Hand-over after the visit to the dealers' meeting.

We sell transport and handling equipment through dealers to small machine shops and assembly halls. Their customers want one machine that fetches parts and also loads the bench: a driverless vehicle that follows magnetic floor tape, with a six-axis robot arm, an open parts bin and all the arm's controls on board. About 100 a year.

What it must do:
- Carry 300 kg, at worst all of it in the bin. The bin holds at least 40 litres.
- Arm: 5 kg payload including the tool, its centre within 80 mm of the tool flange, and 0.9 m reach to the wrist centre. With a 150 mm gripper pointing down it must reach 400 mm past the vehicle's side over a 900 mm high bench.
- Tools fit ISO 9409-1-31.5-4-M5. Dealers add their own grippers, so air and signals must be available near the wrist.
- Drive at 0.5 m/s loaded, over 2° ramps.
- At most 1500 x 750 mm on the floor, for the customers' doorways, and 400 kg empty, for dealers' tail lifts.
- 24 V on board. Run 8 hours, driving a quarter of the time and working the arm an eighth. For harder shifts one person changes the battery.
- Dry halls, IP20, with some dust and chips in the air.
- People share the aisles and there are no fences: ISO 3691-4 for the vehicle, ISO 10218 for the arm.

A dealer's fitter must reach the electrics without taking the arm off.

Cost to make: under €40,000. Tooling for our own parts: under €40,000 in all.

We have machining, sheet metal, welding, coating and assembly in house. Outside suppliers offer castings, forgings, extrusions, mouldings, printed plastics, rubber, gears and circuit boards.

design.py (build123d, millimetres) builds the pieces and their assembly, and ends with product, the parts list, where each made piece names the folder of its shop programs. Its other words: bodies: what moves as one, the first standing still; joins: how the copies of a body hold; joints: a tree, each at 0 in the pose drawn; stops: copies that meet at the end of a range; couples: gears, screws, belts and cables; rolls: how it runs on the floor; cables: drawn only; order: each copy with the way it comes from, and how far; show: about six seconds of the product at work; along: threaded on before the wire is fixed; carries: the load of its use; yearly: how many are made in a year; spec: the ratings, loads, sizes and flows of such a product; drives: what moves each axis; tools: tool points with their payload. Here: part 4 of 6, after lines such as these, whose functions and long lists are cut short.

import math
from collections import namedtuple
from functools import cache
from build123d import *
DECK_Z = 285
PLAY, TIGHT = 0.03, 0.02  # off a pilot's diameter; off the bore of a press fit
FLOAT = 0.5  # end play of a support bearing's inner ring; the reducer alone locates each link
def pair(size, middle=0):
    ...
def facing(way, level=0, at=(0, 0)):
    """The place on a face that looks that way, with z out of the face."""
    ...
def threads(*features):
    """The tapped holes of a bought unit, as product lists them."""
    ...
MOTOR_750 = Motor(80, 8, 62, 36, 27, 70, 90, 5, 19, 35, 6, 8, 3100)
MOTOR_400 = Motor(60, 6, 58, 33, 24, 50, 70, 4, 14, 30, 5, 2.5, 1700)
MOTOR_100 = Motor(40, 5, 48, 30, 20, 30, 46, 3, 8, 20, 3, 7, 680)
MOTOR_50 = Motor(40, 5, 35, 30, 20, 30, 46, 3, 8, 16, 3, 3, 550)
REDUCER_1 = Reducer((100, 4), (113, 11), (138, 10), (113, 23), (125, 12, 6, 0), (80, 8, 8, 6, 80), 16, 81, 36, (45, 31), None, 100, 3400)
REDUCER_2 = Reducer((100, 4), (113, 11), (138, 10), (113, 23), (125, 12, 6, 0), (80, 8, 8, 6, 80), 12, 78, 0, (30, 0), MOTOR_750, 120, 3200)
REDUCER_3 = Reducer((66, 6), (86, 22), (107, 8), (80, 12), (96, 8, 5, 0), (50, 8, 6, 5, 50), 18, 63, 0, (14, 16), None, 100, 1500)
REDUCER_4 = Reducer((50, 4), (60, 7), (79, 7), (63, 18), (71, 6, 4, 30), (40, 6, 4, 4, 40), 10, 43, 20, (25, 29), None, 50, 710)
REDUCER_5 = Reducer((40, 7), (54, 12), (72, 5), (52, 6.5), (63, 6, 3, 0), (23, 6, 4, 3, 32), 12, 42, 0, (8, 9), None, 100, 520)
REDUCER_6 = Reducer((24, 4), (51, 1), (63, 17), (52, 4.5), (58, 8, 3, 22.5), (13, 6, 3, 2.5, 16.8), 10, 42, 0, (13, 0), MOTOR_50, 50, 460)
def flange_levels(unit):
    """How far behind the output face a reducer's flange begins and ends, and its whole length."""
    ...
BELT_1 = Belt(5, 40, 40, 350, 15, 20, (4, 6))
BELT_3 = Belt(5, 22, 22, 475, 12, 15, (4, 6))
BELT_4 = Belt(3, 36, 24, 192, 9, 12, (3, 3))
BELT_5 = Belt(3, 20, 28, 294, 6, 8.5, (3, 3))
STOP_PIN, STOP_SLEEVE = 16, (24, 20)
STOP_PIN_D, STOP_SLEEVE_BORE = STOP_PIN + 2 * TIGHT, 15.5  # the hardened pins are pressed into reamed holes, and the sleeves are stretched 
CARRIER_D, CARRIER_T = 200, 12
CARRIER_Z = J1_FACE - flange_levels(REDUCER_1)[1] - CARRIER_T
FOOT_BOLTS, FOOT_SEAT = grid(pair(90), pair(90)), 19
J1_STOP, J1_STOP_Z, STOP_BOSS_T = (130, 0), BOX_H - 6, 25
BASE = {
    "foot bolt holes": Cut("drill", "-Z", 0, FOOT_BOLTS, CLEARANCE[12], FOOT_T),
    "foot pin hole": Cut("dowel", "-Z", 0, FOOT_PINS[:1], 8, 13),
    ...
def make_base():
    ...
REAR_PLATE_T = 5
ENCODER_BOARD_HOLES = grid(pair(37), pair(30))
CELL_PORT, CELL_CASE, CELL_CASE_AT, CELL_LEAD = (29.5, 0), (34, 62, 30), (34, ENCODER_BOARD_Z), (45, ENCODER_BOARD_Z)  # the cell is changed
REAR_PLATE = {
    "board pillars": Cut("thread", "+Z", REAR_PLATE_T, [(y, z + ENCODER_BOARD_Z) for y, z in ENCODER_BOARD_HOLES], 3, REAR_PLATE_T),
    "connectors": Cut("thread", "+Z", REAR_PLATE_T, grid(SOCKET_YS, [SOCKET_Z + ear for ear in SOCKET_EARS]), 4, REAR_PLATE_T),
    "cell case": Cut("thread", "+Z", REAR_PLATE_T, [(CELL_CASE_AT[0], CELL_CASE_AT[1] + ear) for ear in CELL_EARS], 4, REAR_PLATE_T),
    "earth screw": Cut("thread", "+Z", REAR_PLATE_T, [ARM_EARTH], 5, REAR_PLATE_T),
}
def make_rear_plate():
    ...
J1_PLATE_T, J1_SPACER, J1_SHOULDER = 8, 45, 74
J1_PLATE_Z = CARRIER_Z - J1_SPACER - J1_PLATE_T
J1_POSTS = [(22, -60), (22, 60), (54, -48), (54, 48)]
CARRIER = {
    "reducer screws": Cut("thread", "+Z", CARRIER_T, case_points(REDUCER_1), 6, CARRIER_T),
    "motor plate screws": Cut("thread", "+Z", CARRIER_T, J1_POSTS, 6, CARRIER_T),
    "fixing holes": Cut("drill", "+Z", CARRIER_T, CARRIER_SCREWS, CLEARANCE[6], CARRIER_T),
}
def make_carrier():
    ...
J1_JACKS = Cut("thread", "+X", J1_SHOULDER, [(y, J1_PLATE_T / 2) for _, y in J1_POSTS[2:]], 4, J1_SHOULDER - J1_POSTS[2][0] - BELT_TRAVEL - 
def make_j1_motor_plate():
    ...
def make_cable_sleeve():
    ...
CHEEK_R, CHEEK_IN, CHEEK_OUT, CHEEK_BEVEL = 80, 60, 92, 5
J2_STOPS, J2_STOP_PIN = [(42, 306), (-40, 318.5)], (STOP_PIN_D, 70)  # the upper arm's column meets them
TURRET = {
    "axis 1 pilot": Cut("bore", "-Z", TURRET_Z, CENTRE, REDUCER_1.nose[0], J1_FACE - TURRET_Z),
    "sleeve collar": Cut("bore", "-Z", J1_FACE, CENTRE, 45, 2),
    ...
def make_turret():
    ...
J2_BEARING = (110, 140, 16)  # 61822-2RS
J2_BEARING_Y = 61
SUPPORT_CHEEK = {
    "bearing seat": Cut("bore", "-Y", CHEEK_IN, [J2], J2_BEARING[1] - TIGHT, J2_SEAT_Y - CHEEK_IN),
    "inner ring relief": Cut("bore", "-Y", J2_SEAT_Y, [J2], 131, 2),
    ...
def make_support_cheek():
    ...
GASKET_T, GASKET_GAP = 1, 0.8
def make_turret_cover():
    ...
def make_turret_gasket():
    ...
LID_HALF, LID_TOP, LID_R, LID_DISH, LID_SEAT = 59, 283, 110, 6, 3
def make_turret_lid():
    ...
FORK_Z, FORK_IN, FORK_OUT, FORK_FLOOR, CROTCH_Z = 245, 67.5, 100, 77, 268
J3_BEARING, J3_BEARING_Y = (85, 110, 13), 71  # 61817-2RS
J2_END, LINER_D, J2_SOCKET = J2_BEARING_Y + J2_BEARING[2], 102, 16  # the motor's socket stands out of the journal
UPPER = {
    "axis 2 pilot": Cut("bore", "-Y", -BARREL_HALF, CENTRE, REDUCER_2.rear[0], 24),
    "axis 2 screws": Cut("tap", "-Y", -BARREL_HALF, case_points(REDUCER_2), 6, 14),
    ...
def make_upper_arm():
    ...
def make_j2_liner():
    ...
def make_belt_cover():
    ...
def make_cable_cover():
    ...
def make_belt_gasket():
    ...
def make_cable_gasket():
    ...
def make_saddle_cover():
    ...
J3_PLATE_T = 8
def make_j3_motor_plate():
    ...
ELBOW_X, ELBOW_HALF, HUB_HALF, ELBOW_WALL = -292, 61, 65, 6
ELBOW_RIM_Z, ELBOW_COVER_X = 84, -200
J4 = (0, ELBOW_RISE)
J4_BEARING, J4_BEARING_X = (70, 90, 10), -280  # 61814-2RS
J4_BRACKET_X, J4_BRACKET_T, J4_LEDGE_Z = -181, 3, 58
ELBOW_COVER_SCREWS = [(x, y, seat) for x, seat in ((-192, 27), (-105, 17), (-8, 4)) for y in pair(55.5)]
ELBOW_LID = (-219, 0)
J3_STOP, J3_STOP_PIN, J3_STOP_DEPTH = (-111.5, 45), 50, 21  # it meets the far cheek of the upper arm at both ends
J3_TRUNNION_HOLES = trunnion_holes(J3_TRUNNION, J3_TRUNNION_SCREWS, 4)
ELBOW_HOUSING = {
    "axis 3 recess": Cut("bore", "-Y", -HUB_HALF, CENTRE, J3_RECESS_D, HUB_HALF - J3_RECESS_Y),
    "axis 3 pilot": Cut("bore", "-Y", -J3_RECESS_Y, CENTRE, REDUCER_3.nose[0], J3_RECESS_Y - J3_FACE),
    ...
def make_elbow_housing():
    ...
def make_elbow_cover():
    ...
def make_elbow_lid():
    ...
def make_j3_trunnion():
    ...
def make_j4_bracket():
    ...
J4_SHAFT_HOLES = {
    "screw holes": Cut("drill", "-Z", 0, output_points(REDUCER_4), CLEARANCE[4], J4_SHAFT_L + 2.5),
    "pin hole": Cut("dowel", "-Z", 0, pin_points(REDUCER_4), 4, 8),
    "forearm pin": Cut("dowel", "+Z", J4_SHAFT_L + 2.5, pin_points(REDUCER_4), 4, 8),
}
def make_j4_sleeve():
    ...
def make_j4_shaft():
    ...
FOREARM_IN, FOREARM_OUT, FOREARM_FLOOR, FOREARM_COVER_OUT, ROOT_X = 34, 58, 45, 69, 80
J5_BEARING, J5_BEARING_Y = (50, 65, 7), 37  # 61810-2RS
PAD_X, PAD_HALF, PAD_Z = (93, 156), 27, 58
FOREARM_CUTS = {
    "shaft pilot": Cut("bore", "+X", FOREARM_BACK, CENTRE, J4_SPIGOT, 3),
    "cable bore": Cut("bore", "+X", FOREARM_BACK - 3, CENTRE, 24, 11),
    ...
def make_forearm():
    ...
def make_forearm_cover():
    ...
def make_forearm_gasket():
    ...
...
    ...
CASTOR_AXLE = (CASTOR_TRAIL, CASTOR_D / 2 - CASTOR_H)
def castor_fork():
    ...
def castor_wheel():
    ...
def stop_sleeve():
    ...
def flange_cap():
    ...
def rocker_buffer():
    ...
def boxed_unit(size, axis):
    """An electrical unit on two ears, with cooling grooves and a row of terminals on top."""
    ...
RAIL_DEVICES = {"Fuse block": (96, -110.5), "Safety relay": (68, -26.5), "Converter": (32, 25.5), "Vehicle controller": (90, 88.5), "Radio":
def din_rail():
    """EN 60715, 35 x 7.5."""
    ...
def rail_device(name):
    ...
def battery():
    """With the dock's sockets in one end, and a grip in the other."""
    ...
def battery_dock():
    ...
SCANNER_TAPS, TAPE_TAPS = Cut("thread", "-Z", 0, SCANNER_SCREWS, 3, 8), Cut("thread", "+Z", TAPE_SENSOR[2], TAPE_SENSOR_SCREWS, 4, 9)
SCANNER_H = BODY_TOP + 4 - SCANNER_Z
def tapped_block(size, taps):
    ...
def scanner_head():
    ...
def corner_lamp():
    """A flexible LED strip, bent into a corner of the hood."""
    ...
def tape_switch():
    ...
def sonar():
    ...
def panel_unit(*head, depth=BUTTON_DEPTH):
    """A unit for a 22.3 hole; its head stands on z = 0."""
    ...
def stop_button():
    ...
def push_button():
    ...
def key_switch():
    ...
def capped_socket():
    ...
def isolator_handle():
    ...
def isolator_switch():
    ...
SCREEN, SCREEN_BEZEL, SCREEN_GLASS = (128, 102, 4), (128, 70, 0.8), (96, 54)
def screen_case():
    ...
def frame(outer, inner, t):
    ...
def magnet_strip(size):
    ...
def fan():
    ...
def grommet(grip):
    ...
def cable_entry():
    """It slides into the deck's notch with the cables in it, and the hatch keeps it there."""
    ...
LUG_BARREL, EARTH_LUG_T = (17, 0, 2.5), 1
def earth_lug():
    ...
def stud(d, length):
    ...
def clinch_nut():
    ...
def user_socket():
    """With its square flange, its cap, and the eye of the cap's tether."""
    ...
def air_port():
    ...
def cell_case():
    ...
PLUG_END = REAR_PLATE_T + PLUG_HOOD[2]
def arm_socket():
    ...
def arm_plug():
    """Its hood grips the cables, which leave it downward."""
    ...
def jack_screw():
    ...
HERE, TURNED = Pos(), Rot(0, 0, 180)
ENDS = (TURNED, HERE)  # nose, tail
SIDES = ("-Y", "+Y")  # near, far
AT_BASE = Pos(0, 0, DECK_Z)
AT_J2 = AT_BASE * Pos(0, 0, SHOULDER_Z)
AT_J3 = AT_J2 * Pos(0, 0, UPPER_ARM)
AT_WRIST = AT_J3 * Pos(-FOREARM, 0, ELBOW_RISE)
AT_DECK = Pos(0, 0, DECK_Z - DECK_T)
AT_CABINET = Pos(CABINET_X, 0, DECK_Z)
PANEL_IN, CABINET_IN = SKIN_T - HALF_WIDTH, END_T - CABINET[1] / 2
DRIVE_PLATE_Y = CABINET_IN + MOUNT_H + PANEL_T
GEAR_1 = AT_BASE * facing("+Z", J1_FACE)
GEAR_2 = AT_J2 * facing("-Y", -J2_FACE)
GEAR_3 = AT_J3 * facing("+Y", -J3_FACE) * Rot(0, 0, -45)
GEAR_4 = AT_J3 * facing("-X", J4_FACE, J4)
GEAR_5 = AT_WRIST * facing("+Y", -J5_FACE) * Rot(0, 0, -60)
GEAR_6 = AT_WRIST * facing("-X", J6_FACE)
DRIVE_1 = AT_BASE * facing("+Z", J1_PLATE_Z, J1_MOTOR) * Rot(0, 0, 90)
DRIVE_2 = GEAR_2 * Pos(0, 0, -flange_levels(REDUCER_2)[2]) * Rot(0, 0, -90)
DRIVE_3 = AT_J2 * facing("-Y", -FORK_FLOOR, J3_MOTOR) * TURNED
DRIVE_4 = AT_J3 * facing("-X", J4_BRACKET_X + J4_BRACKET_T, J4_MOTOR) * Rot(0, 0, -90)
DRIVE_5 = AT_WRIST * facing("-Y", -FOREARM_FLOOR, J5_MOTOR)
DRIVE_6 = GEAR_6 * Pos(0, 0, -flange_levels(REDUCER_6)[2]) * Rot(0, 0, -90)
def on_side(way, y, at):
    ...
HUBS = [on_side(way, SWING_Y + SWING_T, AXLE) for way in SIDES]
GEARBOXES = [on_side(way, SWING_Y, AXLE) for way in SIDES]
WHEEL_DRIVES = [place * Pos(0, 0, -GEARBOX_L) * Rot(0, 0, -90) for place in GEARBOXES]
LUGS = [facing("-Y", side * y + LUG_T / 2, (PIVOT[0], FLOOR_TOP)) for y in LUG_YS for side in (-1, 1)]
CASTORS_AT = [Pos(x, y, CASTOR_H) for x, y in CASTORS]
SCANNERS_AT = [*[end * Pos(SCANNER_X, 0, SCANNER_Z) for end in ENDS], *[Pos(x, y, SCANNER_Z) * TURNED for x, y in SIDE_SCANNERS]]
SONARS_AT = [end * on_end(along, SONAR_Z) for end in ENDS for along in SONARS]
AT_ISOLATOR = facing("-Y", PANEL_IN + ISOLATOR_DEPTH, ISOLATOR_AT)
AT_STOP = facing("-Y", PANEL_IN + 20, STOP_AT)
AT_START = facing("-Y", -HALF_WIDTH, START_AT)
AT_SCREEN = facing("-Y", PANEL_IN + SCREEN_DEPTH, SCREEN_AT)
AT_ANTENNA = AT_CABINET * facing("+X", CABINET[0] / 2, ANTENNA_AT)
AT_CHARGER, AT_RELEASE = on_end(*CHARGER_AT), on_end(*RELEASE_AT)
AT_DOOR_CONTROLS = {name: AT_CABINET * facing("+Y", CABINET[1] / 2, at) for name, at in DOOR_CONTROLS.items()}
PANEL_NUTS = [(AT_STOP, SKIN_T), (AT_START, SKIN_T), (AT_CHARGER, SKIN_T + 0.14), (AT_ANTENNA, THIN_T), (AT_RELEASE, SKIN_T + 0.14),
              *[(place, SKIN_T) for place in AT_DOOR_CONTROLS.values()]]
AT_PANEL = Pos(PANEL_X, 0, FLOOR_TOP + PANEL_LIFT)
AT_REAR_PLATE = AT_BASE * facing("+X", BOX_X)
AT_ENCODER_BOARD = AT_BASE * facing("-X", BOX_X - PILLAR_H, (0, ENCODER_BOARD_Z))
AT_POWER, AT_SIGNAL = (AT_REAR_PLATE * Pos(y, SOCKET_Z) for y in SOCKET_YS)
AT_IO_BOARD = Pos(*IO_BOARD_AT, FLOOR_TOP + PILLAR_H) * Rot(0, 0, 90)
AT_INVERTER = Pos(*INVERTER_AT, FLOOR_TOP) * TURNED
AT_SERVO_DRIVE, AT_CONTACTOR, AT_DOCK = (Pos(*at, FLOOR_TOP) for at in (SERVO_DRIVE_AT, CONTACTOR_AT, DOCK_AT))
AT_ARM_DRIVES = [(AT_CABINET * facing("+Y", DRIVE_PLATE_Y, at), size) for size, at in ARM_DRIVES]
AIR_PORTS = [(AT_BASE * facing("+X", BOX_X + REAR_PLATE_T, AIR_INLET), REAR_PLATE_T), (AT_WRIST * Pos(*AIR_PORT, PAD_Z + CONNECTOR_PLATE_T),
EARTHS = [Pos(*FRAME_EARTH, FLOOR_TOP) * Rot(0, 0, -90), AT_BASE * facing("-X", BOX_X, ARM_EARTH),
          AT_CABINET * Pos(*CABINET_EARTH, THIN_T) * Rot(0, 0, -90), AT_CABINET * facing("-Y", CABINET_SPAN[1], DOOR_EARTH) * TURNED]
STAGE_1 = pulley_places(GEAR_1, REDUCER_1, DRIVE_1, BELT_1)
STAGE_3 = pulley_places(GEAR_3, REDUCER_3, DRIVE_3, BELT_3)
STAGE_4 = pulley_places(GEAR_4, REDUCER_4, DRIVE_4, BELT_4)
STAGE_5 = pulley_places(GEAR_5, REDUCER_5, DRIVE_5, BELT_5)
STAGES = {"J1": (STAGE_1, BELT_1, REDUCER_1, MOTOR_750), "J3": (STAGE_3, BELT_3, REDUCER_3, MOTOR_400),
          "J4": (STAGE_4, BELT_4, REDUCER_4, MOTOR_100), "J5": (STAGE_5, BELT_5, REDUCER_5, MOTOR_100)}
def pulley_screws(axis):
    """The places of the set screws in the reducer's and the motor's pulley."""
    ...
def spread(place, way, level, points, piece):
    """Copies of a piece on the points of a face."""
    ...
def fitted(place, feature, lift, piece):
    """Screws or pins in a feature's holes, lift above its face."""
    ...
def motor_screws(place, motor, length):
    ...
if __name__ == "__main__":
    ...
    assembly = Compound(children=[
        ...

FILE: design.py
        *[Pos(x, HALF_WIDTH - SKIN_T - DOOR_POST / 2, FLOOR_TOP) * make_door_post() for x in DOOR_POST_XS],  # Door post
        *[Pos(x, y, RAIL_TOP - RIVET_NUT[1]) * sleeve(5, *RIVET_NUT) for x, y in RIVET_NUTS],  # Rivet nut
        TURNED * make_nose_skirt(),  # Nose skirt-1
        HERE * make_tail_skirt(),  # Tail skirt-1
        HERE * make_near_skirt(),  # Near skirt-1
        HERE * make_far_skirt(),  # Far skirt-1
        *fitted(HERE, FLOOR["skirt screws"], SKIN_T, button_screw(5, 10)),  # Skirt screw
        Pos(0, REST_Y, FLOOR_TOP) * make_panel_rest(),  # Panel rest-1
        *fitted(HERE, FLOOR["panel rest screws"], REST_SECTION[2], cap_screw(5, 12)),  # Panel rest screw
        *[end * make_bumper() for end in ENDS],  # Bumper
        *[end * tape_switch() for end in ENDS],  # Bumper switch
        # castors
        *[place * castor_plate() for place in CASTORS_AT],  # Castor plate
        *[place * castor_fork() for place in CASTORS_AT],  # Castor fork
        *[place * facing("+Y", 0, CASTOR_AXLE) * castor_wheel() for place in CASTORS_AT],  # Castor wheel
        *[screw for place in CASTORS_AT for screw in spread(place, "-Z", -5, CASTOR_BOLTS, cap_screw(8, 16))],  # Castor screw
        # drive units
        *[place * make_pivot_lug() for place in LUGS],  # Pivot lug
        *[screw for place in LUGS for screw in fitted(place, PIVOT_LUG["floor screws"], FLOOR_T - 0.1, flat_screw(8, 25))],  # Lug screw
        *[place * facing("+Y", LUG_EYE + PIN_D / 2 + 7.98, (0, LUG_T / 2)) * set_screw(6, 8) for place in LUGS[2:]],  # Pin set screw
        *[on_side(way, SWING_MID + PIN_L / 2, PIVOT) * Rot(180, 0, 0) * make_pivot_pin() for way in SIDES],  # Pivot pin
        *[facing("-Y", y + SWING_T / 2) * make_swing_arm() for y in pair(SWING_MID)],  # Swing arm
        *[place * make_castor_shoe() for place in CASTORS_AT[:2]],  # Castor shoe
        *fitted(HERE, FLOOR["buffers"], 0, rocker_buffer()),  # Rocker buffer
        *[on_side(way, SWING_Y, PIVOT) * sleeve(BUSH_BORE, BUSH_D + 2 * TIGHT, SWING_T) for way in SIDES],  # Pivot bush
        *[place * gearbox_case() for place in GEARBOXES],  # Gearbox case
        *[place * gearbox_carrier() for place in GEARBOXES],  # Gearbox carrier
        *[place * Rot(0, 0, -90) * gearbox_sun() for place in GEARBOXES],  # Gearbox sun
        *[place * stator(WHEEL_MOTOR) for place in WHEEL_DRIVES],  # Wheel stator
        *[place * rotor(WHEEL_MOTOR) for place in WHEEL_DRIVES],  # Wheel rotor
        *[place * brake(WHEEL_MOTOR) for place in WHEEL_DRIVES],  # Wheel brake
        *[place * encoder(WHEEL_MOTOR) for place in WHEEL_DRIVES],  # Wheel encoder
        *[screw for place in WHEEL_DRIVES for screw in motor_screws(place, WHEEL_MOTOR, 12)],  # Wheel motor screw
        *[place * make_spindle() for place in HUBS],  # Spindle
        *[screw for place in HUBS for screw in spread(place, "+Z", SPINDLE_FLANGE, GEARBOX_SCREWS, cap_screw(6, 40))],  # Spindle screw
        *[place * Pos(0, 0, z) * inner_ring(WHEEL_BEARING) for place in HUBS for z in WHEEL_BEARING_Z],  # Wheel bearing inner ring
        *[place * Pos(0, 0, z) * outer_ring(WHEEL_BEARING) for place in HUBS for z in WHEEL_BEARING_Z],  # Wheel bearing outer ring
        *[place * Pos(0, 0, SPINDLE_GROOVE[1]) * circlip() for place in HUBS],  # Circlip
        *[place * make_wheel_hub() for place in HUBS],  # Wheel hub
        *[place * Pos(0, 0, HUB_Z) * tyre() for place in HUBS],  # Tyre
        *[place * Pos(0, 0, SPINDLE_GROOVE[1]) * make_bearing_spacer() for place in HUBS],  # Bearing spacer
        *[place * make_drive_cap() for place in HUBS],  # Drive cap
        *[screw for place in HUBS for screw in fitted(place, DRIVE_CAP_HOLES["hub screws"], 0, cap_screw(6, 20))],  # Drive cap screw
        # battery and electrics
        AT_DOCK * Pos(0, (DOCK[1] + BATTERY_TRAY.size[1]) / 2, 0) * make_battery_tray(),  # Battery tray-1
        Pos(BATTERY_X, BATTERY_Y, FLOOR_TOP + SKIN_T) * battery(),  # Battery-1
        Pos(BATTERY_X, BATTERY_Y, FLOOR_TOP) * make_battery_strap(),  # Battery strap-1
        *fitted(HERE, FLOOR["battery screws"], SKIN_T, cap_screw(6, 12)),  # Battery screw
        AT_DOCK * battery_dock(),  # Battery dock-1
        facing("-Y", HALF_WIDTH) * make_battery_door(),  # Battery door-1
        *spread(HERE, "-Y", HALF_WIDTH - SKIN_T, DOOR_PADS_AT, frame(DOOR_PAD[:2], None, DOOR_PAD[2])),  # Door pad
        *spread(HERE, "+Y", HALF_WIDTH, BATTERY_DOOR_SCREWS, button_screw(5, 10)),  # Battery door screw
        AT_INVERTER * boxed_unit(INVERTER, "Y"),  # Inverter-1
        AT_SERVO_DRIVE * boxed_unit(SERVO_DRIVE, "X"),  # Wheel drive-1
        AT_CONTACTOR * boxed_unit(CONTACTOR, "X"),  # Contactor-1
        Pos(*TAG_READER_AT, FLOOR_TOP) * boxed_unit(TAG_READER, "Y"),  # Tag reader-1
        Pos(*SOUNDER_AT, FLOOR_TOP) * boxed_unit(SOUNDER, "Y"),  # Sounder-1
        *fitted(HERE, FLOOR["unit screws"], 3, cap_screw(4, 12)),  # Unit screw
        *fitted(HERE, FLOOR["electrical plate screws"], 0, sleeve(5.3, 10, PANEL_LIFT)),  # Plate spacer
        AT_PANEL * make_electrical_plate(),  # Electrical plate-1
        *fitted(HERE, FLOOR["electrical plate screws"], PANEL_LIFT + PANEL_T, cap_screw(5, 20)),  # Electrical plate screw
        AT_PANEL * Pos(0, 0, PANEL_T) * din_rail(),  # DIN rail-1
        *fitted(AT_PANEL, ELECTRICAL_PLATE["rail screws"], 1, button_screw(4, 6)),  # Rail screw
        AT_PANEL * Pos(0, RAIL_DEVICES["Fuse block"][1], PANEL_T) * rail_device("Fuse block"),  # Fuse block-1
        AT_PANEL * Pos(0, RAIL_DEVICES["Safety relay"][1], PANEL_T) * rail_device("Safety relay"),  # Safety relay-1
        AT_PANEL * Pos(0, RAIL_DEVICES["Converter"][1], PANEL_T) * rail_device("Converter"),  # Converter-1
        AT_PANEL * Pos(0, RAIL_DEVICES["Vehicle controller"][1], PANEL_T) * rail_device("Vehicle controller"),  # Vehicle controller-1
        AT_PANEL * Pos(0, RAIL_DEVICES["Radio"][1], PANEL_T) * rail_device("Radio"),  # Radio-1
        *fitted(HERE, FLOOR["board pillars"], 0, pillar(3, PILLAR_H)),  # Board pillar
        *spread(AT_REAR_PLATE, "-Z", 0, REAR_PLATE["board pillars"].points, pillar(3, PILLAR_H)),  # Board pillar
        AT_IO_BOARD * make_io_board(),  # IO board-1
        *spread(AT_IO_BOARD, "+Z", BOARD_T, IO_BOARD_HOLES, cap_screw(3, 6)),  # Board screw
        *spread(AT_ENCODER_BOARD, "+Z", BOARD_T, ENCODER_BOARD_HOLES, cap_screw(3, 6)),  # Board screw
        *[end * Pos(TAPE_X, 0, FLOOR_TOP) * make_tape_bracket() for end in ENDS],  # Tape bracket
        *[end * Pos(TAPE_X, 0, FLOOR_Z) * tapped_block(TAPE_SENSOR, TAPE_TAPS) for end in ENDS],  # Tape sensor
        *[screw for end in ENDS for screw in fitted(end * Pos(TAPE_X, 0, FLOOR_Z), TAPE_TAPS, SKIN_T, cap_screw(4, 10))],  # Tape sensor screw
        *fitted(HERE, FLOOR["tape bracket screws"], SKIN_T, cap_screw(5, 10)),  # Tape bracket screw
        *[place * earth_lug() for place in EARTHS],  # Earth lug
        *[place * Pos(0, 0, EARTH_LUG_T) * cap_screw(5, 6) for place in EARTHS[:2]],  # Earth screw
        *[place * Pos(0, 0, -t) * stud(*STUD) for place, t in zip(EARTHS[2:], (THIN_T, SKIN_T))],  # Earth stud
        *[place * Pos(0, 0, EARTH_LUG_T) * nut(5, 8, 4.7) for place in EARTHS[2:]],  # Earth nut
        # hood, controls and sensors
        Pos(0, 0, RAIL_TOP) * make_hood_top(),  # Hood top-1
        Pos(0, 0, BODY_TOP) * make_hood_lid(),  # Hood lid-1
        *spread(HERE, "+Z", BODY_TOP + SKIN_T, LID_SCREWS, button_screw(5, 12)),  # Hood lid screw
        *[end * Pos(0, 0, RAIL_TOP) * make_hood_end() for end in ENDS],  # Hood end
        TURNED * make_nose_shell(),  # Nose shell-1
        HERE * make_tail_shell(),  # Tail shell-1
        facing("-Y", PANEL_IN) * make_control_panel(),  # Control panel-1
        facing("-Y", HALF_WIDTH) * make_far_panel(),  # Far panel-1
        *[side * Pos(x, PANEL_IN, RAIL_TOP - TAB[2]) * make_panel_tab() for side in (HERE, TURNED) for x in TAB_XS],  # Panel tab
        *spread(HERE, "+Z", BODY_TOP, TAB_SCREWS, button_screw(5, 8)),  # Panel screw
        *spread(HERE, "+Z", BODY_TOP, HOOD_SCREWS, button_screw(5, 10)),  # Hood screw
        *[end * Pos(0, 0, z) * make_end_trim() for end, z in zip(ENDS, (LOW_SEAM, HIGH_SEAM))],  # End trim
        *[facing("-Y", y) * make_side_trim() for y in (-HALF_WIDTH, HALF_WIDTH + TRIM_T)],  # Side trim
        facing("-Y", PANEL_IN, STOP_AT) * make_stop_cup(),  # Stop cup-1
        AT_STOP * stop_button(),  # Stop button-1
        AT_START * push_button(),  # Start button-1
        AT_CHARGER * capped_socket(),  # Charging socket-1
        AT_RELEASE * key_switch(),  # Release switch-1
        AT_DOOR_CONTROLS["Cabinet stop button"] * stop_button(),  # Stop button-2
        AT_DOOR_CONTROLS["Brake button"] * push_button(),  # Brake button-1
        AT_DOOR_CONTROLS["Mode switch"] * key_switch(),  # Mode switch-1
        AT_DOOR_CONTROLS["Pendant socket"] * capped_socket(),  # Pendant socket-1
        AT_ANTENNA * panel_unit((25, 0), (24, 15, 6), (0, 15), depth=ANTENNA_STUD),  # Antenna-1
        *[place * Pos(0, 0, -5 - t) * nut(22, 26, 5) for place, t in PANEL_NUTS],  # Panel nut
        facing("+Y", PANEL_IN, ISOLATOR_AT) * make_isolator_bracket(),  # Isolator bracket-1
        *spread(HERE, "+Y", PANEL_IN + SKIN_T, moved(ISOLATOR_SCREWS, ISOLATOR_AT), clinch_nut()),  # Clinch nut
        *spread(HERE, "-Z", RAIL_TOP, SIDE_BRACKET_SCREWS, clinch_nut()),  # Clinch nut
        *spread(HERE, "-Y", -HALF_WIDTH, moved(ISOLATOR_SCREWS, ISOLATOR_AT), button_screw(3, 6)),  # Isolator screw
        AT_ISOLATOR * TURNED * isolator_handle(),  # Isolator handle-1
        AT_ISOLATOR * facing("-Z", -SKIN_T) * isolator_switch(),  # Isolator switch-1
        AT_SCREEN * Pos(0, 0, -THIN_T) * make_screen_tray(),  # Screen tray-1
        AT_SCREEN * screen_case(),  # Screen case-1
        AT_SCREEN * Pos(0, 0, SCREEN[2]) * frame(SCREEN_BEZEL[:2], SCREEN_GLASS, SCREEN_BEZEL[2]),  # Screen bezel-1
        AT_SCREEN * Pos(0, 0, SCREEN[2]) * frame(SCREEN_GLASS, None, 0.6),  # Screen glass-1
        AT_SCREEN * Pos(0, 0, -THIN_T - 8) * frame((132, 106), tuple(size - 1 for size in SCREEN_CUTOUT), 8),  # Screen clamp-1
        *[end * facing("-Z", RAIL_TOP, (SCANNER_X, 0)) * Rot(0, 0, 90) * make_scanner_bracket() for end in ENDS],  # Scanner bracket
        *[facing("-Z", BODY_TOP + SKIN_T, at) * Rot(0, 0, 90) * make_side_bracket() for at in SIDE_SCANNERS],  # Side bracket
        *spread(HERE, "+Z", BODY_TOP + SKIN_T, SIDE_BRACKET_SCREWS, button_screw(3, 8)),  # Side bracket screw
        *[place * tapped_block((SCANNER, SCANNER, SCANNER_H), SCANNER_TAPS) for place in SCANNERS_AT],  # Scanner body
        *[place * Pos(0, 0, SCANNER_H) * scanner_head() for place in SCANNERS_AT],  # Scanner head
        *[screw for place in SCANNERS_AT for screw in fitted(place, SCANNER_TAPS, SKIN_T, cap_screw(3, 8))],  # Scanner screw
        *[place * sonar() for place in SONARS_AT],  # Sonar
        *[place * Pos(0, 0, -4 - SKIN_T - (1.42 if k % 5 in (0, 4) else 0.12)) * nut(18, 24, 4) for k, place in enumerate(SONARS_AT)],  # Sonar nut
        *[end * flip * corner_lamp() for end in ENDS for flip in (HERE, Pos(0, 0, 2 * LAMP_Z) * Rot(180, 0, 0))],  # Corner lamp
        Pos(*CABINET_CABLES, BODY_TOP) * grommet(SKIN_T),  # Hood grommet-1
        Pos(*CABINET_CABLES, DECK_Z + THIN_T) * grommet(DECK_T + THIN_T),  # Deck grommet-1
        AT_BASE * cable_entry(),  # Cable entry-1
        # deck, bin and cabinet
        AT_DECK * make_deck(),  # Deck-1
        AT_DECK * facing("-Z", 0, (HATCH_MID, -HATCH_LEDGE_Y)) * make_hatch_ledge(),  # Hatch ledge-1
        AT_DECK * facing("+Z", -HATCH_LEDGE[2], (HATCH_MID, HATCH_LEDGE_Y)) * make_hatch_ledge(),  # Hatch ledge-2
        AT_DECK * make_deck_hatch(),  # Deck hatch-1
        AT_DECK * make_front_hatch(),  # Front hatch-1
        *fitted(AT_DECK, DECK["post screws"], -0.1, flat_screw(8, 25)),  # Deck screw
        *fitted(AT_DECK, DECK_HATCH["ledge screws"], -0.1, flat_screw(5, 20)),  # Hatch screw
        *fitted(AT_DECK, FRONT_HATCH_CUTS["post screws"], -0.1, flat_screw(5, 20)),  # Hatch screw
        Pos(BIN_X, 0, DECK_Z) * make_bin(),  # Bin-1
        *spread(Pos(BIN_X, 0, DECK_Z), "+Z", BIN.t, BIN_SCREWS, button_screw(6, 12)),  # Bin screw
        AT_CABINET * make_cabinet_floor(),  # Cabinet floor-1
        AT_CABINET * make_cabinet_top(),  # Cabinet top-1
        AT_CABINET * facing("-Y", CABINET_IN) * make_cabinet_end(),  # Cabinet end-1
        AT_CABINET * facing("-Y", CABINET_SPAN[1]) * make_door_frame(),  # Door frame-1
        AT_CABINET * facing("+Y", -CABINET[1] / 2 - FAN_HOOD.height, (0, CABINET[2] / 2)) * make_fan_hood(),  # Fan hood-1
        AT_CABINET * AT_FILTER * Pos(0, -FILTER_MAGNET[1] - FILTER_MAT[1] / 2) * frame(FILTER_MAT[:2], None, FILTER_MAT[2]),  # Filter mat-1
        AT_CABINET * AT_FILTER * Pos(0, -FILTER_MAGNET[1] / 2) * magnet_strip(FILTER_MAGNET),  # Filter magnet-1
        *[AT_CABINET * Pos(*at) * Rot(0, 0, -90) * make_cabinet_lug() for at in CABINET_LUGS],  # Cabinet lug
        AT_CABINET * facing("-Y", CABINET[1] / 2) * make_cabinet_door(),  # Cabinet door-1
        *spread(AT_CABINET, "+Y", CABINET[1] / 2, DOOR_SCREWS, button_screw(5, 8)),  # Door screw
        *spread(AT_CABINET, "+Z", THIN_T, TONGUE_SCREWS, cap_screw(8, 12)),  # Cabinet screw
        *spread(AT_CABINET, "+Z", CABINET_LUG[2], CABINET_LUG_SCREWS, cap_screw(8, 12)),  # Cabinet screw
        AT_CABINET * facing("+Y", CABINET_IN, (0, CABINET[2] / 2)) * fan(),  # Fan-1
        *spread(AT_CABINET, "+Y", CABINET_IN + 25, FAN_SCREWS, cap_screw(4, 30)),  # Fan screw
        *spread(AT_CABINET, "+Y", CABINET_IN, MOUNTS, pillar(5, MOUNT_H)),  # Plate pillar
        AT_CABINET * facing("-Y", DRIVE_PLATE_Y) * make_drive_plate(),  # Drive plate-1
        *spread(AT_CABINET, "+Y", DRIVE_PLATE_Y, MOUNTS, cap_screw(5, 10)),  # Mount screw
        *[place * boxed_unit(size, "Y") for place, size in AT_ARM_DRIVES[:3]],  # Arm drive
        *[place * boxed_unit(size, "Y") for place, size in AT_ARM_DRIVES[3:]],  # Wrist drive
        AT_CABINET * facing("+Y", DRIVE_PLATE_Y, MODULES["Arm computer"][1]) * boxed_unit(MODULES["Arm computer"][0], "Y"),  # Arm computer-1
        AT_CABINET * facing("+Y", DRIVE_PLATE_Y, MODULES["Brake supply"][1]) * boxed_unit(MODULES["Brake supply"][0], "Y"),  # Brake supply-1
        AT_CABINET * facing("+Y", DRIVE_PLATE_Y, MODULES["Mains unit"][1]) * boxed_unit(MODULES["Mains unit"][0], "Y"),  # Mains unit-1
        *spread(AT_CABINET, "+Y", DRIVE_PLATE_Y + 3, MODULE_SCREWS, cap_screw(4, 8)),  # Module screw
        # arm: base and axis 1
        AT_BASE * make_base(),  # Base-1
        *fitted(AT_DECK, DECK["foot pins"], -DECK_T, dowel(8, 20)),  # Foot pin
        *spread(AT_BASE, "+Z", FOOT_SEAT, FOOT_BOLTS, cap_screw(12, 45)),  # Foot bolt
        AT_BASE * Pos(*J1_STOP, J1_STOP_Z - STOP_BOSS_T) * dowel(STOP_PIN_D, STOP_BOSS_T + STOP_SLEEVE[1]),  # J1 stop pin-1
        AT_BASE * Pos(*J1_STOP, J1_STOP_Z) * stop_sleeve(),  # J1 stop-1
        AT_REAR_PLATE * make_rear_plate(),  # Rear plate-1
        *fitted(AT_BASE, BASE["rear plate screws"], REAR_PLATE_T, cap_screw(4, 12)),  # Rear plate screw
        AT_ENCODER_BOARD * make_encoder_board(),  # Encoder board-1
        AT_REAR_PLATE * Pos(*CELL_CASE_AT, REAR_PLATE_T) * cell_case(),  # Backup cell-1
        *fitted(AT_REAR_PLATE, REAR_PLATE["cell case"], 3, cap_screw(4, 8)),  # Cell case screw
        AT_POWER * arm_socket(),  # Power connector-1
        AT_SIGNAL * arm_socket(),  # Signal connector-1
        *spread(AT_REAR_PLATE, "-Z", -3, REAR_PLATE["connectors"].points[:2], cap_screw(4, 8)),  # Power connector screw
        *spread(AT_REAR_PLATE, "-Z", -3, REAR_PLATE["connectors"].points[2:], cap_screw(4, 8)),  # Signal connector screw
        AT_POWER * arm_plug(),  # Power plug-1
        AT_SIGNAL * arm_plug(),  # Signal plug-1
        *[place * Pos(0, 0, PLUG_END) * jack_screw() for place in (AT_POWER, AT_SIGNAL)],  # Plug screw
        AT_BASE * Pos(0, 0, CARRIER_Z) * make_carrier(),  # Carrier-1
        *fitted(AT_BASE, BASE["carrier screws"], CARRIER_T, cap_screw(6, 25)),  # Carrier screw
        GEAR_1 * circular_spline(REDUCER_1),  # J1 circular spline-1
        GEAR_1 * flexspline(REDUCER_1),  # J1 flexspline-1
        GEAR_1 * wave_generator(REDUCER_1),  # J1 wave generator-1
        GEAR_1 * output_seal(REDUCER_1),  # J1 output seal-1
        *fitted(AT_BASE * Pos(0, 0, CARRIER_Z), CARRIER["reducer screws"], REDUCER_1.flange[1], cap_screw(6, 20)),  # J1 case screw
        DRIVE_1 * stator(MOTOR_750),  # J1 stator-1
        DRIVE_1 * rotor(MOTOR_750),  # J1 rotor-1
        DRIVE_1 * brake(MOTOR_750),  # J1 brake-1
        DRIVE_1 * encoder(MOTOR_750),  # J1 encoder-1
        *motor_screws(DRIVE_1, MOTOR_750, 16),  # J1 motor screw
        AT_BASE * Pos(0, 0, J1_PLATE_Z) * make_j1_motor_plate(),  # J1 motor plate-1
        *spread(AT_BASE, "-Z", CARRIER_Z, J1_POSTS, pillar(6, J1_SPACER)),  # J1 spacer
        *spread(AT_BASE, "-Z", J1_PLATE_Z, J1_POSTS, cap_screw(6, 20)),  # J1 plate screw
        *fitted(AT_BASE * Pos(0, 0, J1_PLATE_Z), J1_JACKS, J1_POSTS[2][0] + 3 - TIGHT + 20 - J1_SHOULDER, set_screw(4, 20)),  # J1 jack screw
        STAGE_1[0] * driven_pulley(BELT_1, REDUCER_1),  # J1 pulley-1
        STAGE_1[1] * motor_pulley(BELT_1, MOTOR_750),  # J1 motor pulley-1
        *[place * set_screw(*BELT_1.screw) for place in pulley_screws("J1")],  # J1 pulley screw
        STAGE_1[2] * toothed_belt(BELT_1),  # J1 belt-1
        GEAR_1 * make_cable_sleeve(),  # Cable sleeve-1
        # arm: turret and axis 2
        AT_BASE * make_turret(),  # Turret-1
        *fitted(AT_BASE, TURRET["axis 1 screw seats"], -0.1, flat_screw(8, 25)),  # J1 output screw
        AT_BASE * make_turret_lid(),  # Turret lid-1
        *fitted(AT_BASE, TURRET["lid screws"], LID_SEAT, cap_screw(4, 10)),  # Turret lid screw
        *fitted(AT_BASE, TURRET["stop pins"], -J2_STOP_PIN[1], dowel(*J2_STOP_PIN)),  # J2 stop pin
        *fitted(AT_BASE, TURRET["stop pins"], -J2_STOP_PIN[1], stop_sleeve()),  # J2 stop

        AT_BASE * make_support_cheek(),  # Support cheek-1
        *fitted(AT_BASE, TURRET["lap pins"], -12, dowel(6, 24)),  # Lap pin
        *fitted(AT_BASE, SUPPORT_CHEEK["lap screw seats"], -8, cap_screw(8, 20)),  # Lap screw
        *[AT_BASE * side * facing("-Y", -CHEEK_OUT) * make_turret_gasket() for side in (HERE, TURNED)],  # Turret gasket
        *[AT_BASE * side * make_turret_cover() for side in (HERE, TURNED)],  # Turret cover
        *[screw for side in (HERE, TURNED) for screw in fitted(AT_BASE * side, TURRET["cover screws"], GASKET_GAP + 2.4, cap_screw(4, 10))],  # Turret cover screw
        GEAR_2 * circular_spline(REDUCER_2),  # J2 circular spline-1
        GEAR_2 * flexspline(REDUCER_2),  # J2 flexspline-1
        GEAR_2 * wave_generator(REDUCER_2),  # J2 wave generator-1
        GEAR_2 * output_seal(REDUCER_2),  # J2 output seal-1
        *fitted(AT_J2, UPPER["axis 2 screws"], REDUCER_2.flange[1], cap_screw(6, 20)),  # J2 case screw
        *fitted(AT_BASE, TURRET["axis 2 screws"], 0, cap_screw(8, 20)),  # J2 output screw
        DRIVE_2 * stator(MOTOR_750),  # J2 stator-1
        DRIVE_2 * Rot(0, 0, 90) * rotor(MOTOR_750),  # J2 rotor-1
        DRIVE_2 * brake(MOTOR_750, J2_SOCKET),  # J2 brake-1
        DRIVE_2 * TURNED * encoder(MOTOR_750),  # J2 encoder-1
        *motor_screws(DRIVE_2, MOTOR_750, 16),  # J2 motor screw
        AT_J2 * facing("+Y", J2_BEARING_Y + FLOAT) * inner_ring(J2_BEARING),  # J2 bearing inner ring-1
        AT_J2 * facing("+Y", J2_BEARING_Y + FLOAT) * outer_ring(J2_BEARING),  # J2 bearing outer ring-1
        # arm: upper arm and axis 3
        AT_J2 * make_upper_arm(),  # Upper arm-1
        AT_J2 * facing("+Y", J2_END) * make_j2_liner(),  # J2 liner-1
        AT_J2 * facing("-Y", -FORK_OUT) * make_belt_gasket(),  # Belt gasket-1
        AT_J2 * make_belt_cover(),  # Belt cover-1
        AT_J2 * facing("-Y", FORK_OUT + GASKET_T) * make_cable_gasket(),  # Cable gasket-1
        AT_J2 * make_cable_cover(),  # Cable cover-1
        *fitted(AT_J2, UPPER["near cover screws"], GASKET_GAP + 3.2, cap_screw(4, 12)),  # Belt cover screw
        *fitted(AT_J2, UPPER["far cover screws"], GASKET_GAP + 3.2, cap_screw(4, 12)),  # Cable cover screw
        AT_J2 * make_saddle_cover(),  # Saddle cover-1
        *fitted(AT_J2, UPPER["saddle screws"], 4, cap_screw(4, 12)),  # Saddle screw
        GEAR_3 * circular_spline(REDUCER_3),  # J3 circular spline-1
        GEAR_3 * flexspline(REDUCER_3),  # J3 flexspline-1
        GEAR_3 * wave_generator(REDUCER_3),  # J3 wave generator-1
        GEAR_3 * output_seal(REDUCER_3),  # J3 output seal-1
        *fitted(AT_J2, UPPER["axis 3 screws"], REDUCER_3.flange[1], cap_screw(5, 16)),  # J3 case screw
        *fitted(AT_J3, ELBOW_HOUSING["axis 3 screw seats"], -2, cap_screw(6, 20)),  # J3 output screw
        DRIVE_3 * stator(MOTOR_400),  # J3 stator-1
        DRIVE_3 * rotor(MOTOR_400),  # J3 rotor-1
        DRIVE_3 * brake(MOTOR_400),  # J3 brake-1
        DRIVE_3 * encoder(MOTOR_400),  # J3 encoder-1
        *motor_screws(DRIVE_3, MOTOR_400, 12),  # J3 motor screw
        AT_J2 * facing("-Y", -FORK_FLOOR) * make_j3_motor_plate(),  # J3 motor plate-1
        *fitted(AT_J2, UPPER["motor plate screws"], J3_PLATE_T, cap_screw(5, 16)),  # J3 plate screw
        STAGE_3[0] * driven_pulley(BELT_3, REDUCER_3),  # J3 pulley-1
        STAGE_3[1] * motor_pulley(BELT_3, MOTOR_400, 10),  # J3 motor pulley-1
        *[place * set_screw(*BELT_3.screw) for place in pulley_screws("J3")],  # J3 pulley screw
        STAGE_3[2] * toothed_belt(BELT_3),  # J3 belt-1
        AT_J3 * facing("+Y", J3_BEARING_Y) * inner_ring(J3_BEARING),  # J3 bearing inner ring-1
        AT_J3 * facing("+Y", J3_BEARING_Y) * outer_ring(J3_BEARING),  # J3 bearing outer ring-1
        AT_J3 * facing("+Y", HUB_HALF) * make_j3_trunnion(),  # J3 trunnion-1
        *fitted(AT_J3 * facing("+Y", HUB_HALF), J3_TRUNNION_HOLES["screw seats"], -4.5, cap_screw(4, 25)),  # J3 trunnion screw
        # arm: elbow housing and axis 4
        AT_J3 * make_elbow_housing(),  # Elbow housing-1
        AT_J3 * facing("+Y", ELBOW_HALF - J3_STOP_DEPTH, J3_STOP) * dowel(STOP_PIN_D, J3_STOP_PIN),  # J3 stop pin-1
        AT_J3 * facing("-Y", ELBOW_HALF - J3_STOP_DEPTH + J3_STOP_PIN, J3_STOP) * stop_sleeve(),  # J3 stop-1
        AT_J3 * make_elbow_cover(),  # Elbow cover-1
        *[AT_J3 * Pos(x, y, ELBOW_RIM_Z + seat) * cap_screw(4, seat + 8) for x, y, seat in ELBOW_COVER_SCREWS[:2]],  # Elbow front screw
        *[AT_J3 * Pos(x, y, ELBOW_RIM_Z + seat) * cap_screw(4, seat + 8) for x, y, seat in ELBOW_COVER_SCREWS[2:4]],  # Elbow middle screw
        *[AT_J3 * Pos(x, y, ELBOW_RIM_Z + seat) * cap_screw(4, seat + 8) for x, y, seat in ELBOW_COVER_SCREWS[4:]],  # Elbow rear screw
        AT_J3 * Pos(*ELBOW_LID, ELBOW_HOUSING["lid screws"].level) * make_elbow_lid(),  # Elbow lid-1
        *fitted(AT_J3, ELBOW_HOUSING["lid screws"], 4, cap_screw(3, 8)),  # Elbow lid screw
        GEAR_4 * circular_spline(REDUCER_4),  # J4 circular spline-1
        GEAR_4 * flexspline(REDUCER_4),  # J4 flexspline-1
        GEAR_4 * wave_generator(REDUCER_4),  # J4 wave generator-1
        GEAR_4 * output_seal(REDUCER_4),  # J4 output seal-1
        *fitted(AT_J3, ELBOW_HOUSING["axis 4 screws"], REDUCER_4.flange[1], cap_screw(4, 16)),  # J4 case screw
        DRIVE_4 * stator(MOTOR_100),  # J4 stator-1
        DRIVE_4 * rotor(MOTOR_100),  # J4 rotor-1
        DRIVE_4 * brake(MOTOR_100),  # J4 brake-1
        DRIVE_4 * encoder(MOTOR_100),  # J4 encoder-1
        *motor_screws(DRIVE_4, MOTOR_100, 8),  # J4 motor screw
        AT_J3 * make_j4_bracket(),  # J4 bracket-1
        *fitted(AT_J3, ELBOW_HOUSING["bracket screws"], J4_BRACKET_T, cap_screw(4, 10)),  # J4 bracket screw
        STAGE_4[0] * driven_pulley(BELT_4, REDUCER_4),  # J4 pulley-1
        STAGE_4[1] * motor_pulley(BELT_4, MOTOR_100),  # J4 motor pulley-1
        *[place * set_screw(*BELT_4.screw) for place in pulley_screws("J4")],  # J4 pulley screw
        STAGE_4[2] * toothed_belt(BELT_4),  # J4 belt-1
        AT_J3 * facing("-X", J4_BEARING_X, J4) * inner_ring(J4_BEARING),  # J4 bearing inner ring-1
        AT_J3 * facing("-X", J4_BEARING_X, J4) * outer_ring(J4_BEARING),  # J4 bearing outer ring-1
        GEAR_4 * make_j4_sleeve(),  # J4 sleeve-1
        GEAR_4 * make_j4_shaft(),  # J4 shaft-1
        *fitted(GEAR_4, J4_SHAFT_HOLES["forearm pin"], -8, dowel(4, 16)),  # Forearm pin
        *fitted(AT_WRIST, FOREARM_CUTS["axis 4 screw seats"], -3.5, cap_screw(4, 60)),  # J4 output screw
        # arm: forearm and axis 5
        AT_WRIST * make_forearm(),  # Forearm-1
        AT_WRIST * facing("-X", ROOT_X + 0.5) * make_root_plug(),  # Root plug-1
        *[AT_WRIST * side * facing("-Y", -FOREARM_OUT) * make_forearm_gasket() for side in (HERE, Rot(180, 0, 0))],  # Forearm gasket
        *[AT_WRIST * side * make_forearm_cover() for side in (HERE, Rot(180, 0, 0))],  # Forearm cover
        *[screw for side in (HERE, Rot(180, 0, 0)) for screw in fitted(AT_WRIST * side, FOREARM_CUTS["near cover screws"], GASKET_GAP + 2, cap_screw(3, 8))],  # Forearm cover screw
        AT_WRIST * Pos(0, 0, PAD_Z) * make_connector_plate(),  # Connector plate-1
        *fitted(AT_WRIST, FOREARM_CUTS["connector plate screws"], CONNECTOR_PLATE_T, cap_screw(3, 8)),  # Connector plate screw
        AT_WRIST * Pos(*USER_SOCKET, PAD_Z + CONNECTOR_PLATE_T) * user_socket(),  # User socket-1
        AT_WRIST * Pos(*USER_SOCKET, PAD_Z - 6) * nut(12, 18, 6),  # Socket nut-1
        *[place * air_port() for place, _ in AIR_PORTS],  # Air port
        *[place * Pos(0, 0, -t - 4) * Rot(0, 0, 30) * nut(8, 13, 4) for place, t in AIR_PORTS],  # Air port nut
        GEAR_5 * circular_spline(REDUCER_5),  # J5 circular spline-1
        GEAR_5 * flexspline(REDUCER_5),  # J5 flexspline-1
        GEAR_5 * wave_generator(REDUCER_5),  # J5 wave generator-1
        GEAR_5 * output_seal(REDUCER_5),  # J5 output seal-1
        *fitted(AT_WRIST, FOREARM_CUTS["axis 5 screws"], REDUCER_5.flange[1], cap_screw(3, 12)),  # J5 case screw
        *fitted(AT_WRIST, WRIST["axis 5 screws"], -0.1, flat_screw(4, 12)),  # J5 output screw
        DRIVE_5 * stator(MOTOR_100),  # J5 stator-1
        DRIVE_5 * rotor(MOTOR_100),  # J5 rotor-1
        DRIVE_5 * brake(MOTOR_100),  # J5 brake-1
        DRIVE_5 * encoder(MOTOR_100),  # J5 encoder-1
        *motor_screws(DRIVE_5, MOTOR_100, 10),  # J5 motor screw
        AT_WRIST * facing("-Y", -FOREARM_FLOOR) * make_j5_motor_plate(),  # J5 motor plate-1
        *fitted(AT_WRIST, FOREARM_CUTS["motor plate screws"], J5_PLATE_T, cap_screw(4, 10)),  # J5 plate screw
        STAGE_5[0] * driven_pulley(BELT_5, REDUCER_5),  # J5 pulley-1
        STAGE_5[1] * motor_pulley(BELT_5, MOTOR_100),  # J5 motor pulley-1
        *[place * set_screw(*BELT_5.screw) for place in pulley_screws("J5")],  # J5 pulley screw
        STAGE_5[2] * toothed_belt(BELT_5),  # J5 belt-1
        AT_WRIST * facing("+Y", J5_BEARING_Y) * inner_ring(J5_BEARING),  # J5 bearing inner ring-1
        AT_WRIST * facing("+Y", J5_BEARING_Y) * outer_ring(J5_BEARING),  # J5 bearing outer ring-1
        AT_WRIST * facing("+Y", WRIST_HALF) * make_j5_trunnion(),  # J5 trunnion-1
        *fitted(AT_WRIST * facing("+Y", WRIST_HALF), J5_TRUNNION_HOLES["screw seats"], -3.5, cap_screw(3, 16)),  # J5 trunnion screw
        # arm: wrist and axis 6
        AT_WRIST * make_wrist(),  # Wrist-1
        GEAR_6 * circular_spline(REDUCER_6),  # J6 circular spline-1
        GEAR_6 * flexspline(REDUCER_6),  # J6 flexspline-1
        GEAR_6 * wave_generator(REDUCER_6),  # J6 wave generator-1
        GEAR_6 * output_seal(REDUCER_6),  # J6 output seal-1
        DRIVE_6 * stator(MOTOR_50),  # J6 stator-1
        DRIVE_6 * Rot(0, 0, 90) * rotor(MOTOR_50),  # J6 rotor-1
        DRIVE_6 * brake(MOTOR_50),  # J6 brake-1
        DRIVE_6 * encoder(MOTOR_50),  # J6 encoder-1
        *motor_screws(DRIVE_6, MOTOR_50, 10),  # J6 motor screw
        GEAR_6 * Pos(0, 0, -flange_levels(REDUCER_6)[0]) * make_nose_ring(),  # Nose ring-1
        GEAR_6 * Pos(0, 0, NOSE_SEAL_Z - NOSE_SEAL[2] - flange_levels(REDUCER_6)[0]) * sleeve(NOSE_SEAL[0], NOSE_SEAL[1] + 4 * TIGHT, NOSE_SEAL[2]),  # Nose seal-1
        *fitted(AT_WRIST, WRIST["axis 6 screws"], REDUCER_6.flange[1] + NOSE_SEAT, cap_screw(3, 30)),  # J6 case screw
        GEAR_6 * make_tool_flange(),  # Tool flange-1
        *fitted(GEAR_6, TOOL_FLANGE_HOLES["screw holes"], 0, button_screw(3, 8)),  # J6 output screw
        GEAR_6 * Pos(0, 0, TOOL_FLANGE_T - TOOL_RECESS[1]) * flange_cap(),  # Flange cap-1
    ])


# ---------------------------------------------------------------- the pieces
ORANGE, YELLOW, BLACK, GREY, BLUE = "#e8820c paint", "#e3e112 paint", "#1b1b1d paint", "#b4b7bb paint", "#0a62c8 paint"
STEEL, SHEET, ALLOY, CAST = "mild steel S235", "steel DC01", "aluminium 6061-T6", "aluminium A356"


def made(material, finish, *names):
    return {name: {"folder": name.lower().replace(" ", "_"), "material": material, "finish": finish} for name in names}


def standard(size, *names):
    return {name: {"bought": size} for name in names}


def bought(what, finish, material, grams, **more):
    return {"bought": what, "finish": finish, "material": material, "grams": grams, **more}


def servo(axis, motor, rating):
    what = f"{rating} with 24 V holding brake and absolute encoder"
    shares = {"stator": ("black paint", "steel", 0.5), "rotor": ("steel", "steel", 0.2), "brake": ("dark grey paint", "steel", 0.24), "encoder": ("#a01818 plastic", "plastic", 0.06)}
    return {f"{axis} {part}": bought(what, finish, material, round(share * motor.grams)) for part, (finish, material, share) in shares.items()}


def reducer(axis, unit, size):
    shaft = "motor flange" if unit.motor else ("hollow" if unit.hollow else "solid") + " input shaft in two ball bearings"
    what = f"strain wave reducer unit size {size}, {unit.ratio}:1, sealed crossed-roller output, {shaft}"
    return {f"{axis} circular spline": bought(what, "blackened steel", "steel", round(0.68 * unit.grams), threads=threads(motor_taps(unit)) if unit.motor else []),
            f"{axis} flexspline": bought(what, "steel", "steel", round(0.2 * unit.grams), threads=threads(flexspline_taps(unit))),
            f"{axis} wave generator": bought(what, "steel", "steel", round(0.12 * unit.grams)),
            f"{axis} output seal": bought(what, "black rubber", "rubber NBR", 0.5)}


def belt_stage(axis, grams):
    _, belt, unit, motor = STAGES[axis]
    kind, tapped = f"HTD {belt.pitch}M", lambda teeth, bore: threads(pulley_tap(belt, teeth, bore))
    return {f"{axis} pulley": bought(f"timing pulley {kind}, {belt.driven} teeth, flanged, keyed bore", "aluminium", "aluminium", grams, threads=tapped(belt.driven, unit.shaft[0])),
            f"{axis} motor pulley": bought(f"timing pulley {kind}, {belt.driving} teeth, keyed bore", "aluminium", "aluminium", grams, threads=tapped(belt.driving, motor.shaft)),
            **standard(f"ISO4026 M{belt.screw[0]}x{belt.screw[1]}", f"{axis} pulley screw"),
            f"{axis} belt": bought(f"toothed belt {kind} {belt.length} x {belt.width}", "black rubber", "rubber", grams // 4)}


def bearing(place, number, size, grams):
    what = f"ball bearing {number}-2RS, {size[0]} x {size[1]} x {size[2]}"
    return {f"{place} bearing {side} ring": bought(what, "steel", "bearing steel 100Cr6", round(share * grams)) for side, share in (("inner", 0.35), ("outer", 0.65))}


def panel_part(what, finish, grams):
    return bought(what, finish, "plastic", grams, threads=[male(22, 1.5, 0, -14)])


GEARBOX, CASTOR = "planetary gearbox 80 mm, 40:1, 110 N m rated, 176 N m peak", "swivel castor 100 x 30, crowned polyurethane tread, 250 kg"
TOUCH_PANEL, LIDAR = "touch panel 4.3 inch 24 V 6 W", "safety laser scanner 24 V 4 W, 270 degrees, protective range 4 m, 80 ms, type 3, PL d, two safety outputs"
PIECES = {
    **made(STEEL, BLACK, "Floor plate", "Frame rail", "Cross tube", "Frame post", "Short post", "Castor bridge", "Arm pad", "Deck post", "Hatch post", "Door post", "Panel rest",
           "Battery strap", "Swing arm", "Castor shoe"),
    **made(SHEET, BLACK, "Nose skirt", "Tail skirt", "Near skirt", "Far skirt", "Battery tray", "Battery door"),
    **made(SHEET, YELLOW, "Hood top", "Hood end", "Nose shell", "Tail shell", "Control panel", "Far panel", "Isolator bracket", "Screen tray", "Scanner bracket"),
    **made(STEEL, YELLOW, "Deck", "Deck hatch", "Stop cup", "Panel tab"),
    **made("ABS", "#dc1010 plastic", "End trim", "Side trim"),
    **made("foam", "black rubber", "Bumper"),  # polyurethane foam with an integral skin
    **made(SHEET, BLUE, "Bin"),
    **made(SHEET, GREY, "Cabinet floor", "Cabinet top", "Fan hood", "Cabinet door"),
    **made(STEEL, GREY, "Cabinet end", "Door frame", "Cabinet lug"),
    **made(SHEET, "zinc steel", "J4 bracket"),
    **made("galvanised steel DX51D", "zinc steel", "Electrical plate", "Drive plate"),
    **made("aluminium 5052-H32", "aluminium", "Tape bracket"),
    **made(STEEL, "blackened steel", "Pivot lug"),
    **made("steel C45", "blackened steel", "Pivot pin", "Spindle", "Drive cap", "Bearing spacer", "Carrier", "J3 trunnion", "J4 shaft", "J5 trunnion"),
    **made("stainless steel 303", "stainless steel", "Tool flange"),
    **made("FR4", "green", "IO board", "Encoder board"),
    **made(CAST, ORANGE, "Base", "Turret", "Upper arm", "Elbow housing", "Forearm", "Wrist"),
    **made(ALLOY, ORANGE, "Support cheek", "Rear plate", "Connector plate", "Nose ring", "Root plug"),
    **made(ALLOY, "aluminium", "Wheel hub", "J1 motor plate", "J3 motor plate", "J5 motor plate"),
    **made("PA12", ORANGE, "Turret cover", "Turret lid", "Belt cover", "Cable cover", "Saddle cover", "Elbow cover", "Elbow lid", "Forearm cover"),
    **made("rubber NBR", "black rubber", "Turret gasket", "Belt gasket", "Cable gasket", "Forearm gasket"),
    **made("acetal (POM)", "white plastic", "Cable sleeve", "J2 liner", "J4 sleeve"),
    **made(STEEL, YELLOW, "Front hatch", "Hatch ledge"), **made(SHEET, YELLOW, "Hood lid", "Side bracket"),
    **servo("J1", MOTOR_750, "AC servo motor 230 V 750 W"), **reducer("J1", REDUCER_1, 32), **belt_stage("J1", 110),
    **servo("J2", MOTOR_750, "AC servo motor 230 V 750 W"), **reducer("J2", REDUCER_2, 32), **bearing("J2", 61822, J2_BEARING, 500),
    **servo("J3", MOTOR_400, "AC servo motor 230 V 400 W"), **reducer("J3", REDUCER_3, 25), **belt_stage("J3", 40), **bearing("J3", 61817, J3_BEARING, 270),
    **servo("J4", MOTOR_100, "AC servo motor 230 V 100 W"), **reducer("J4", REDUCER_4, 17), **belt_stage("J4", 16), **bearing("J4", 61814, J4_BEARING, 140),
    **servo("J5", MOTOR_100, "AC servo motor 230 V 100 W"), **reducer("J5", REDUCER_5, "17, flat type"), **belt_stage("J5", 12), **bearing("J5", 61810, J5_BEARING, 52),
    **servo("J6", MOTOR_50, "AC servo motor 230 V 50 W"), **reducer("J6", REDUCER_6, "17, flat type"),
    **servo("Wheel", WHEEL_MOTOR, "brushless servo motor 24 V 400 W"), **bearing("Wheel", 6009, WHEEL_BEARING, 245),
    "Gearbox case": bought(GEARBOX, "blackened steel", "steel", 1700, threads=threads(*GEARBOX_TAPS)),
    "Gearbox carrier": bought(GEARBOX, "steel", "steel", 800), "Gearbox sun": bought(GEARBOX, "steel", "steel", 100),
    "Castor plate": bought(CASTOR, "zinc steel", "steel", 450), "Castor fork": bought(CASTOR, "zinc steel", "steel", 550), "Castor wheel": bought(CASTOR, "#b01818 plastic", "polyurethane", 500),
    "Tyre": bought("press-on tyre 200 x 50, polyurethane on a steel band", "#b01818 plastic", "polyurethane", 1500),
    "Pivot bush": bought("solid bronze bush CuSn8 20 x 26 x 25, bore E6, outside s6", "bronze", "phosphor bronze", 48),
    "Circlip": bought("circlip DIN 471 45 x 1.75", "blackened steel", "spring steel", 8, flexible=True),
    "Nose seal": bought("shaft seal 40 x 47 x 3", "black rubber", "rubber NBR", 2),
    "Flange cap": bought("flush push-in cap for a 20 bore", "#e8820c plastic", "polyethylene", 1),
    **{f"{axis} stop": bought("polyurethane sleeve 24 x 15.5 x 20, 92 Shore A", "#e8820c plastic", "TPU", 6) for axis in ("J1", "J2", "J3")},
    "J1 stop pin": bought("hardened oversize dowel pin 16.04 x 45", "steel", "bearing steel 100Cr6", 70),
    "J2 stop pin": bought("hardened oversize dowel pin 16.04 x 70", "steel", "bearing steel 100Cr6", 110),
    "J3 stop pin": bought("hardened oversize dowel pin 16.04 x 50", "steel", "bearing steel 100Cr6", 78),
    "Backup cell": bought("lithium thionyl chloride cell 3.6 V 8.5 Ah, not rechargeable, fused, in a case with lid, lead and plug", "black plastic", "plastic", 85),
    "Rivet nut": bought("flush rivet nut M5, 7 x 11", "zinc steel", "steel", 2, threads=[female(5, 0.8, RIVET_NUT[1], 0)]),
    "Earth lug": bought("toothed ring terminal M5 for 2.5 mm2", "nickel", "copper", 2),
    "Door pad": bought("self-adhesive pad of firm foam 80 x 30 x 15", "black rubber", "foam", 4),
    "Filter mat": bought("framed filter mat G3, 219 x 40 x 20", "#c8c8c0 plastic", "plastic", 35),
    "Filter magnet": bought("self-adhesive ferrite magnet strip 20 x 2, 200 long", "black plastic", "ferrite magnet", 29),
    "Rocker buffer": bought("polyurethane buffer 25 x 10, 92 Shore A, with stud M6", "black rubber", "polyurethane", 14, threads=[male(6, 1, 0, -BUFFER[2])]),
    "Plate pillar": bought("hexagon pillar M5 x 40, 10 across", "zinc steel", "steel", 25, threads=pillar_threads(5, MOUNT_H)),
    "Hood grommet": bought("cable grommet for an 80 hole, groove 2", "black rubber", "rubber", 8),
    "Deck grommet": bought("cable grommet for an 80 hole, groove 11.5", "black rubber", "rubber", 16),
    "Cable entry": bought("split slide-in cable entry grommet 68 x 34, groove 10, for thirteen cables of 5 to 8", "black rubber", "rubber", 35),
    "Board pillar": bought("hexagon pillar M3 x 10", "brass", "brass", 2, threads=pillar_threads(3, PILLAR_H)),
    "Plate spacer": bought("spacer sleeve 10 x 5.3 x 10", "zinc steel", "steel", 4), "J1 spacer": bought("hexagon pillar M6 x 45, 10 across", "zinc steel", "steel", 30, threads=pillar_threads(6, J1_SPACER)),
    "Panel nut": bought("ring nut M22 x 1.5", "nickel", "brass", 8, threads=[female(22, 1.5, 0, 5)]),
    "Sonar nut": bought("thin nut M18 x 1", "nickel", "brass", 8, threads=[female(18, 1, 0, 4)]),
    "Sonar": bought("ultrasonic safety sensor M18, 24 V 0.6 W, 100 ms, PL d, two safety outputs, for wiring in series", "#3a3c3e plastic", "brass", 45, threads=[male(18, 1, 0, -30)]),
    "Battery": bought("slide-in LiFePO4 battery 24 V 60 Ah, eight cells, 1536 Wh, 180 A (300 A peak), with protection board, thermistor, grip and shrouded sockets", "#27406a paint", "steel", 17000),
    "Battery dock": bought("floating blind-mate battery connector 24 V 250 A, with a charge pair behind a 30 A fuse", "#50555a plastic", "plastic", 380),
    "Inverter": bought("sine inverter 24 V to 230 V 3000 W, 6000 W for 5 s, with standby input (3 W on standby)", "aluminium", "aluminium", 6200),
    "Wheel drive": bought("two-axis servo drive 24 V 2 x 25 A, 60 A peak, with brake outputs, brake release input, safe torque off and safely limited speed", "black paint", "aluminium", 800),
    "Tag reader": bought("RFID tag reader 24 V 2 W", "black plastic", "plastic", 220), "Sounder": bought("sounder 24 V 2 W", "black plastic", "plastic", 120),
    "Tape sensor": bought("magnetic tape sensor 24 V 2 W", "black paint", "aluminium", 190, threads=threads(TAPE_TAPS)),
    "Bumper switch": bought("ribbon safety switch 16 x 3, 24 V", "black rubber", "rubber", 40),
    "DIN rail": bought("top-hat rail EN 60715 35 x 7.5", "zinc steel", "steel", 110),
    "Fuse block": bought("fuse block 32 V with minus bar and M8 studs, bolt-down fuses of 250 A, 200 A and 125 A, blade fuses of 10 A and 15 A", "#c8c8c0 plastic", "plastic", 620),
    "Contactor": bought("DC contactor 24 V 150 A with economy coil 2 W, precharge resistor and monitoring contact", "#50555a plastic", "plastic", 650),
    "Safety relay": bought("configurable two-channel safety relay 24 V 5 W, PL e, 20 ms, eighteen input pairs, eight output pairs with delay", "#e8c818 plastic", "plastic", 420),
    "Converter": bought("isolated DC converter 24 V 120 W", "aluminium", "aluminium", 420),
    "Vehicle controller": bought("AGV controller 24 V 8 W with CAN and Ethernet", "#3a4a5a plastic", "plastic", 450),
    "Radio": bought("Wi-Fi client 24 V 5 W", "#c8c8c0 plastic", "plastic", 240),
    "Antenna": panel_part("Wi-Fi puck antenna", "black plastic", 60),
    "Stop button": panel_part("emergency stop button 22 mm, two contacts, 24 V", "#d81414 plastic", 55),
    "Start button": panel_part("push button 22 mm, 24 V", "stainless steel", 35),
    "Brake button": panel_part("hold-to-run push button 22 mm, 24 V", "stainless steel", 35),
    "Release switch": panel_part("key switch 22 mm, two contacts, 24 V", "black plastic", 50),
    "Mode switch": panel_part("key switch 22 mm, automatic and manual, two safety contacts and a signal contact, 24 V", "black plastic", 50),
    "Pendant socket": panel_part("teach pendant socket 22 mm, 19 pole 24 V, with bridging cap", "black plastic", 45),
    "Charging socket": panel_part("charging socket 22 mm, 29 V 25 A, with cap", "black plastic", 45),
    "Isolator handle": bought("isolator handle, red, 22 mm", "#c81010 plastic", "plastic", 60, threads=[male(22, 1.5, 0, -14)]),
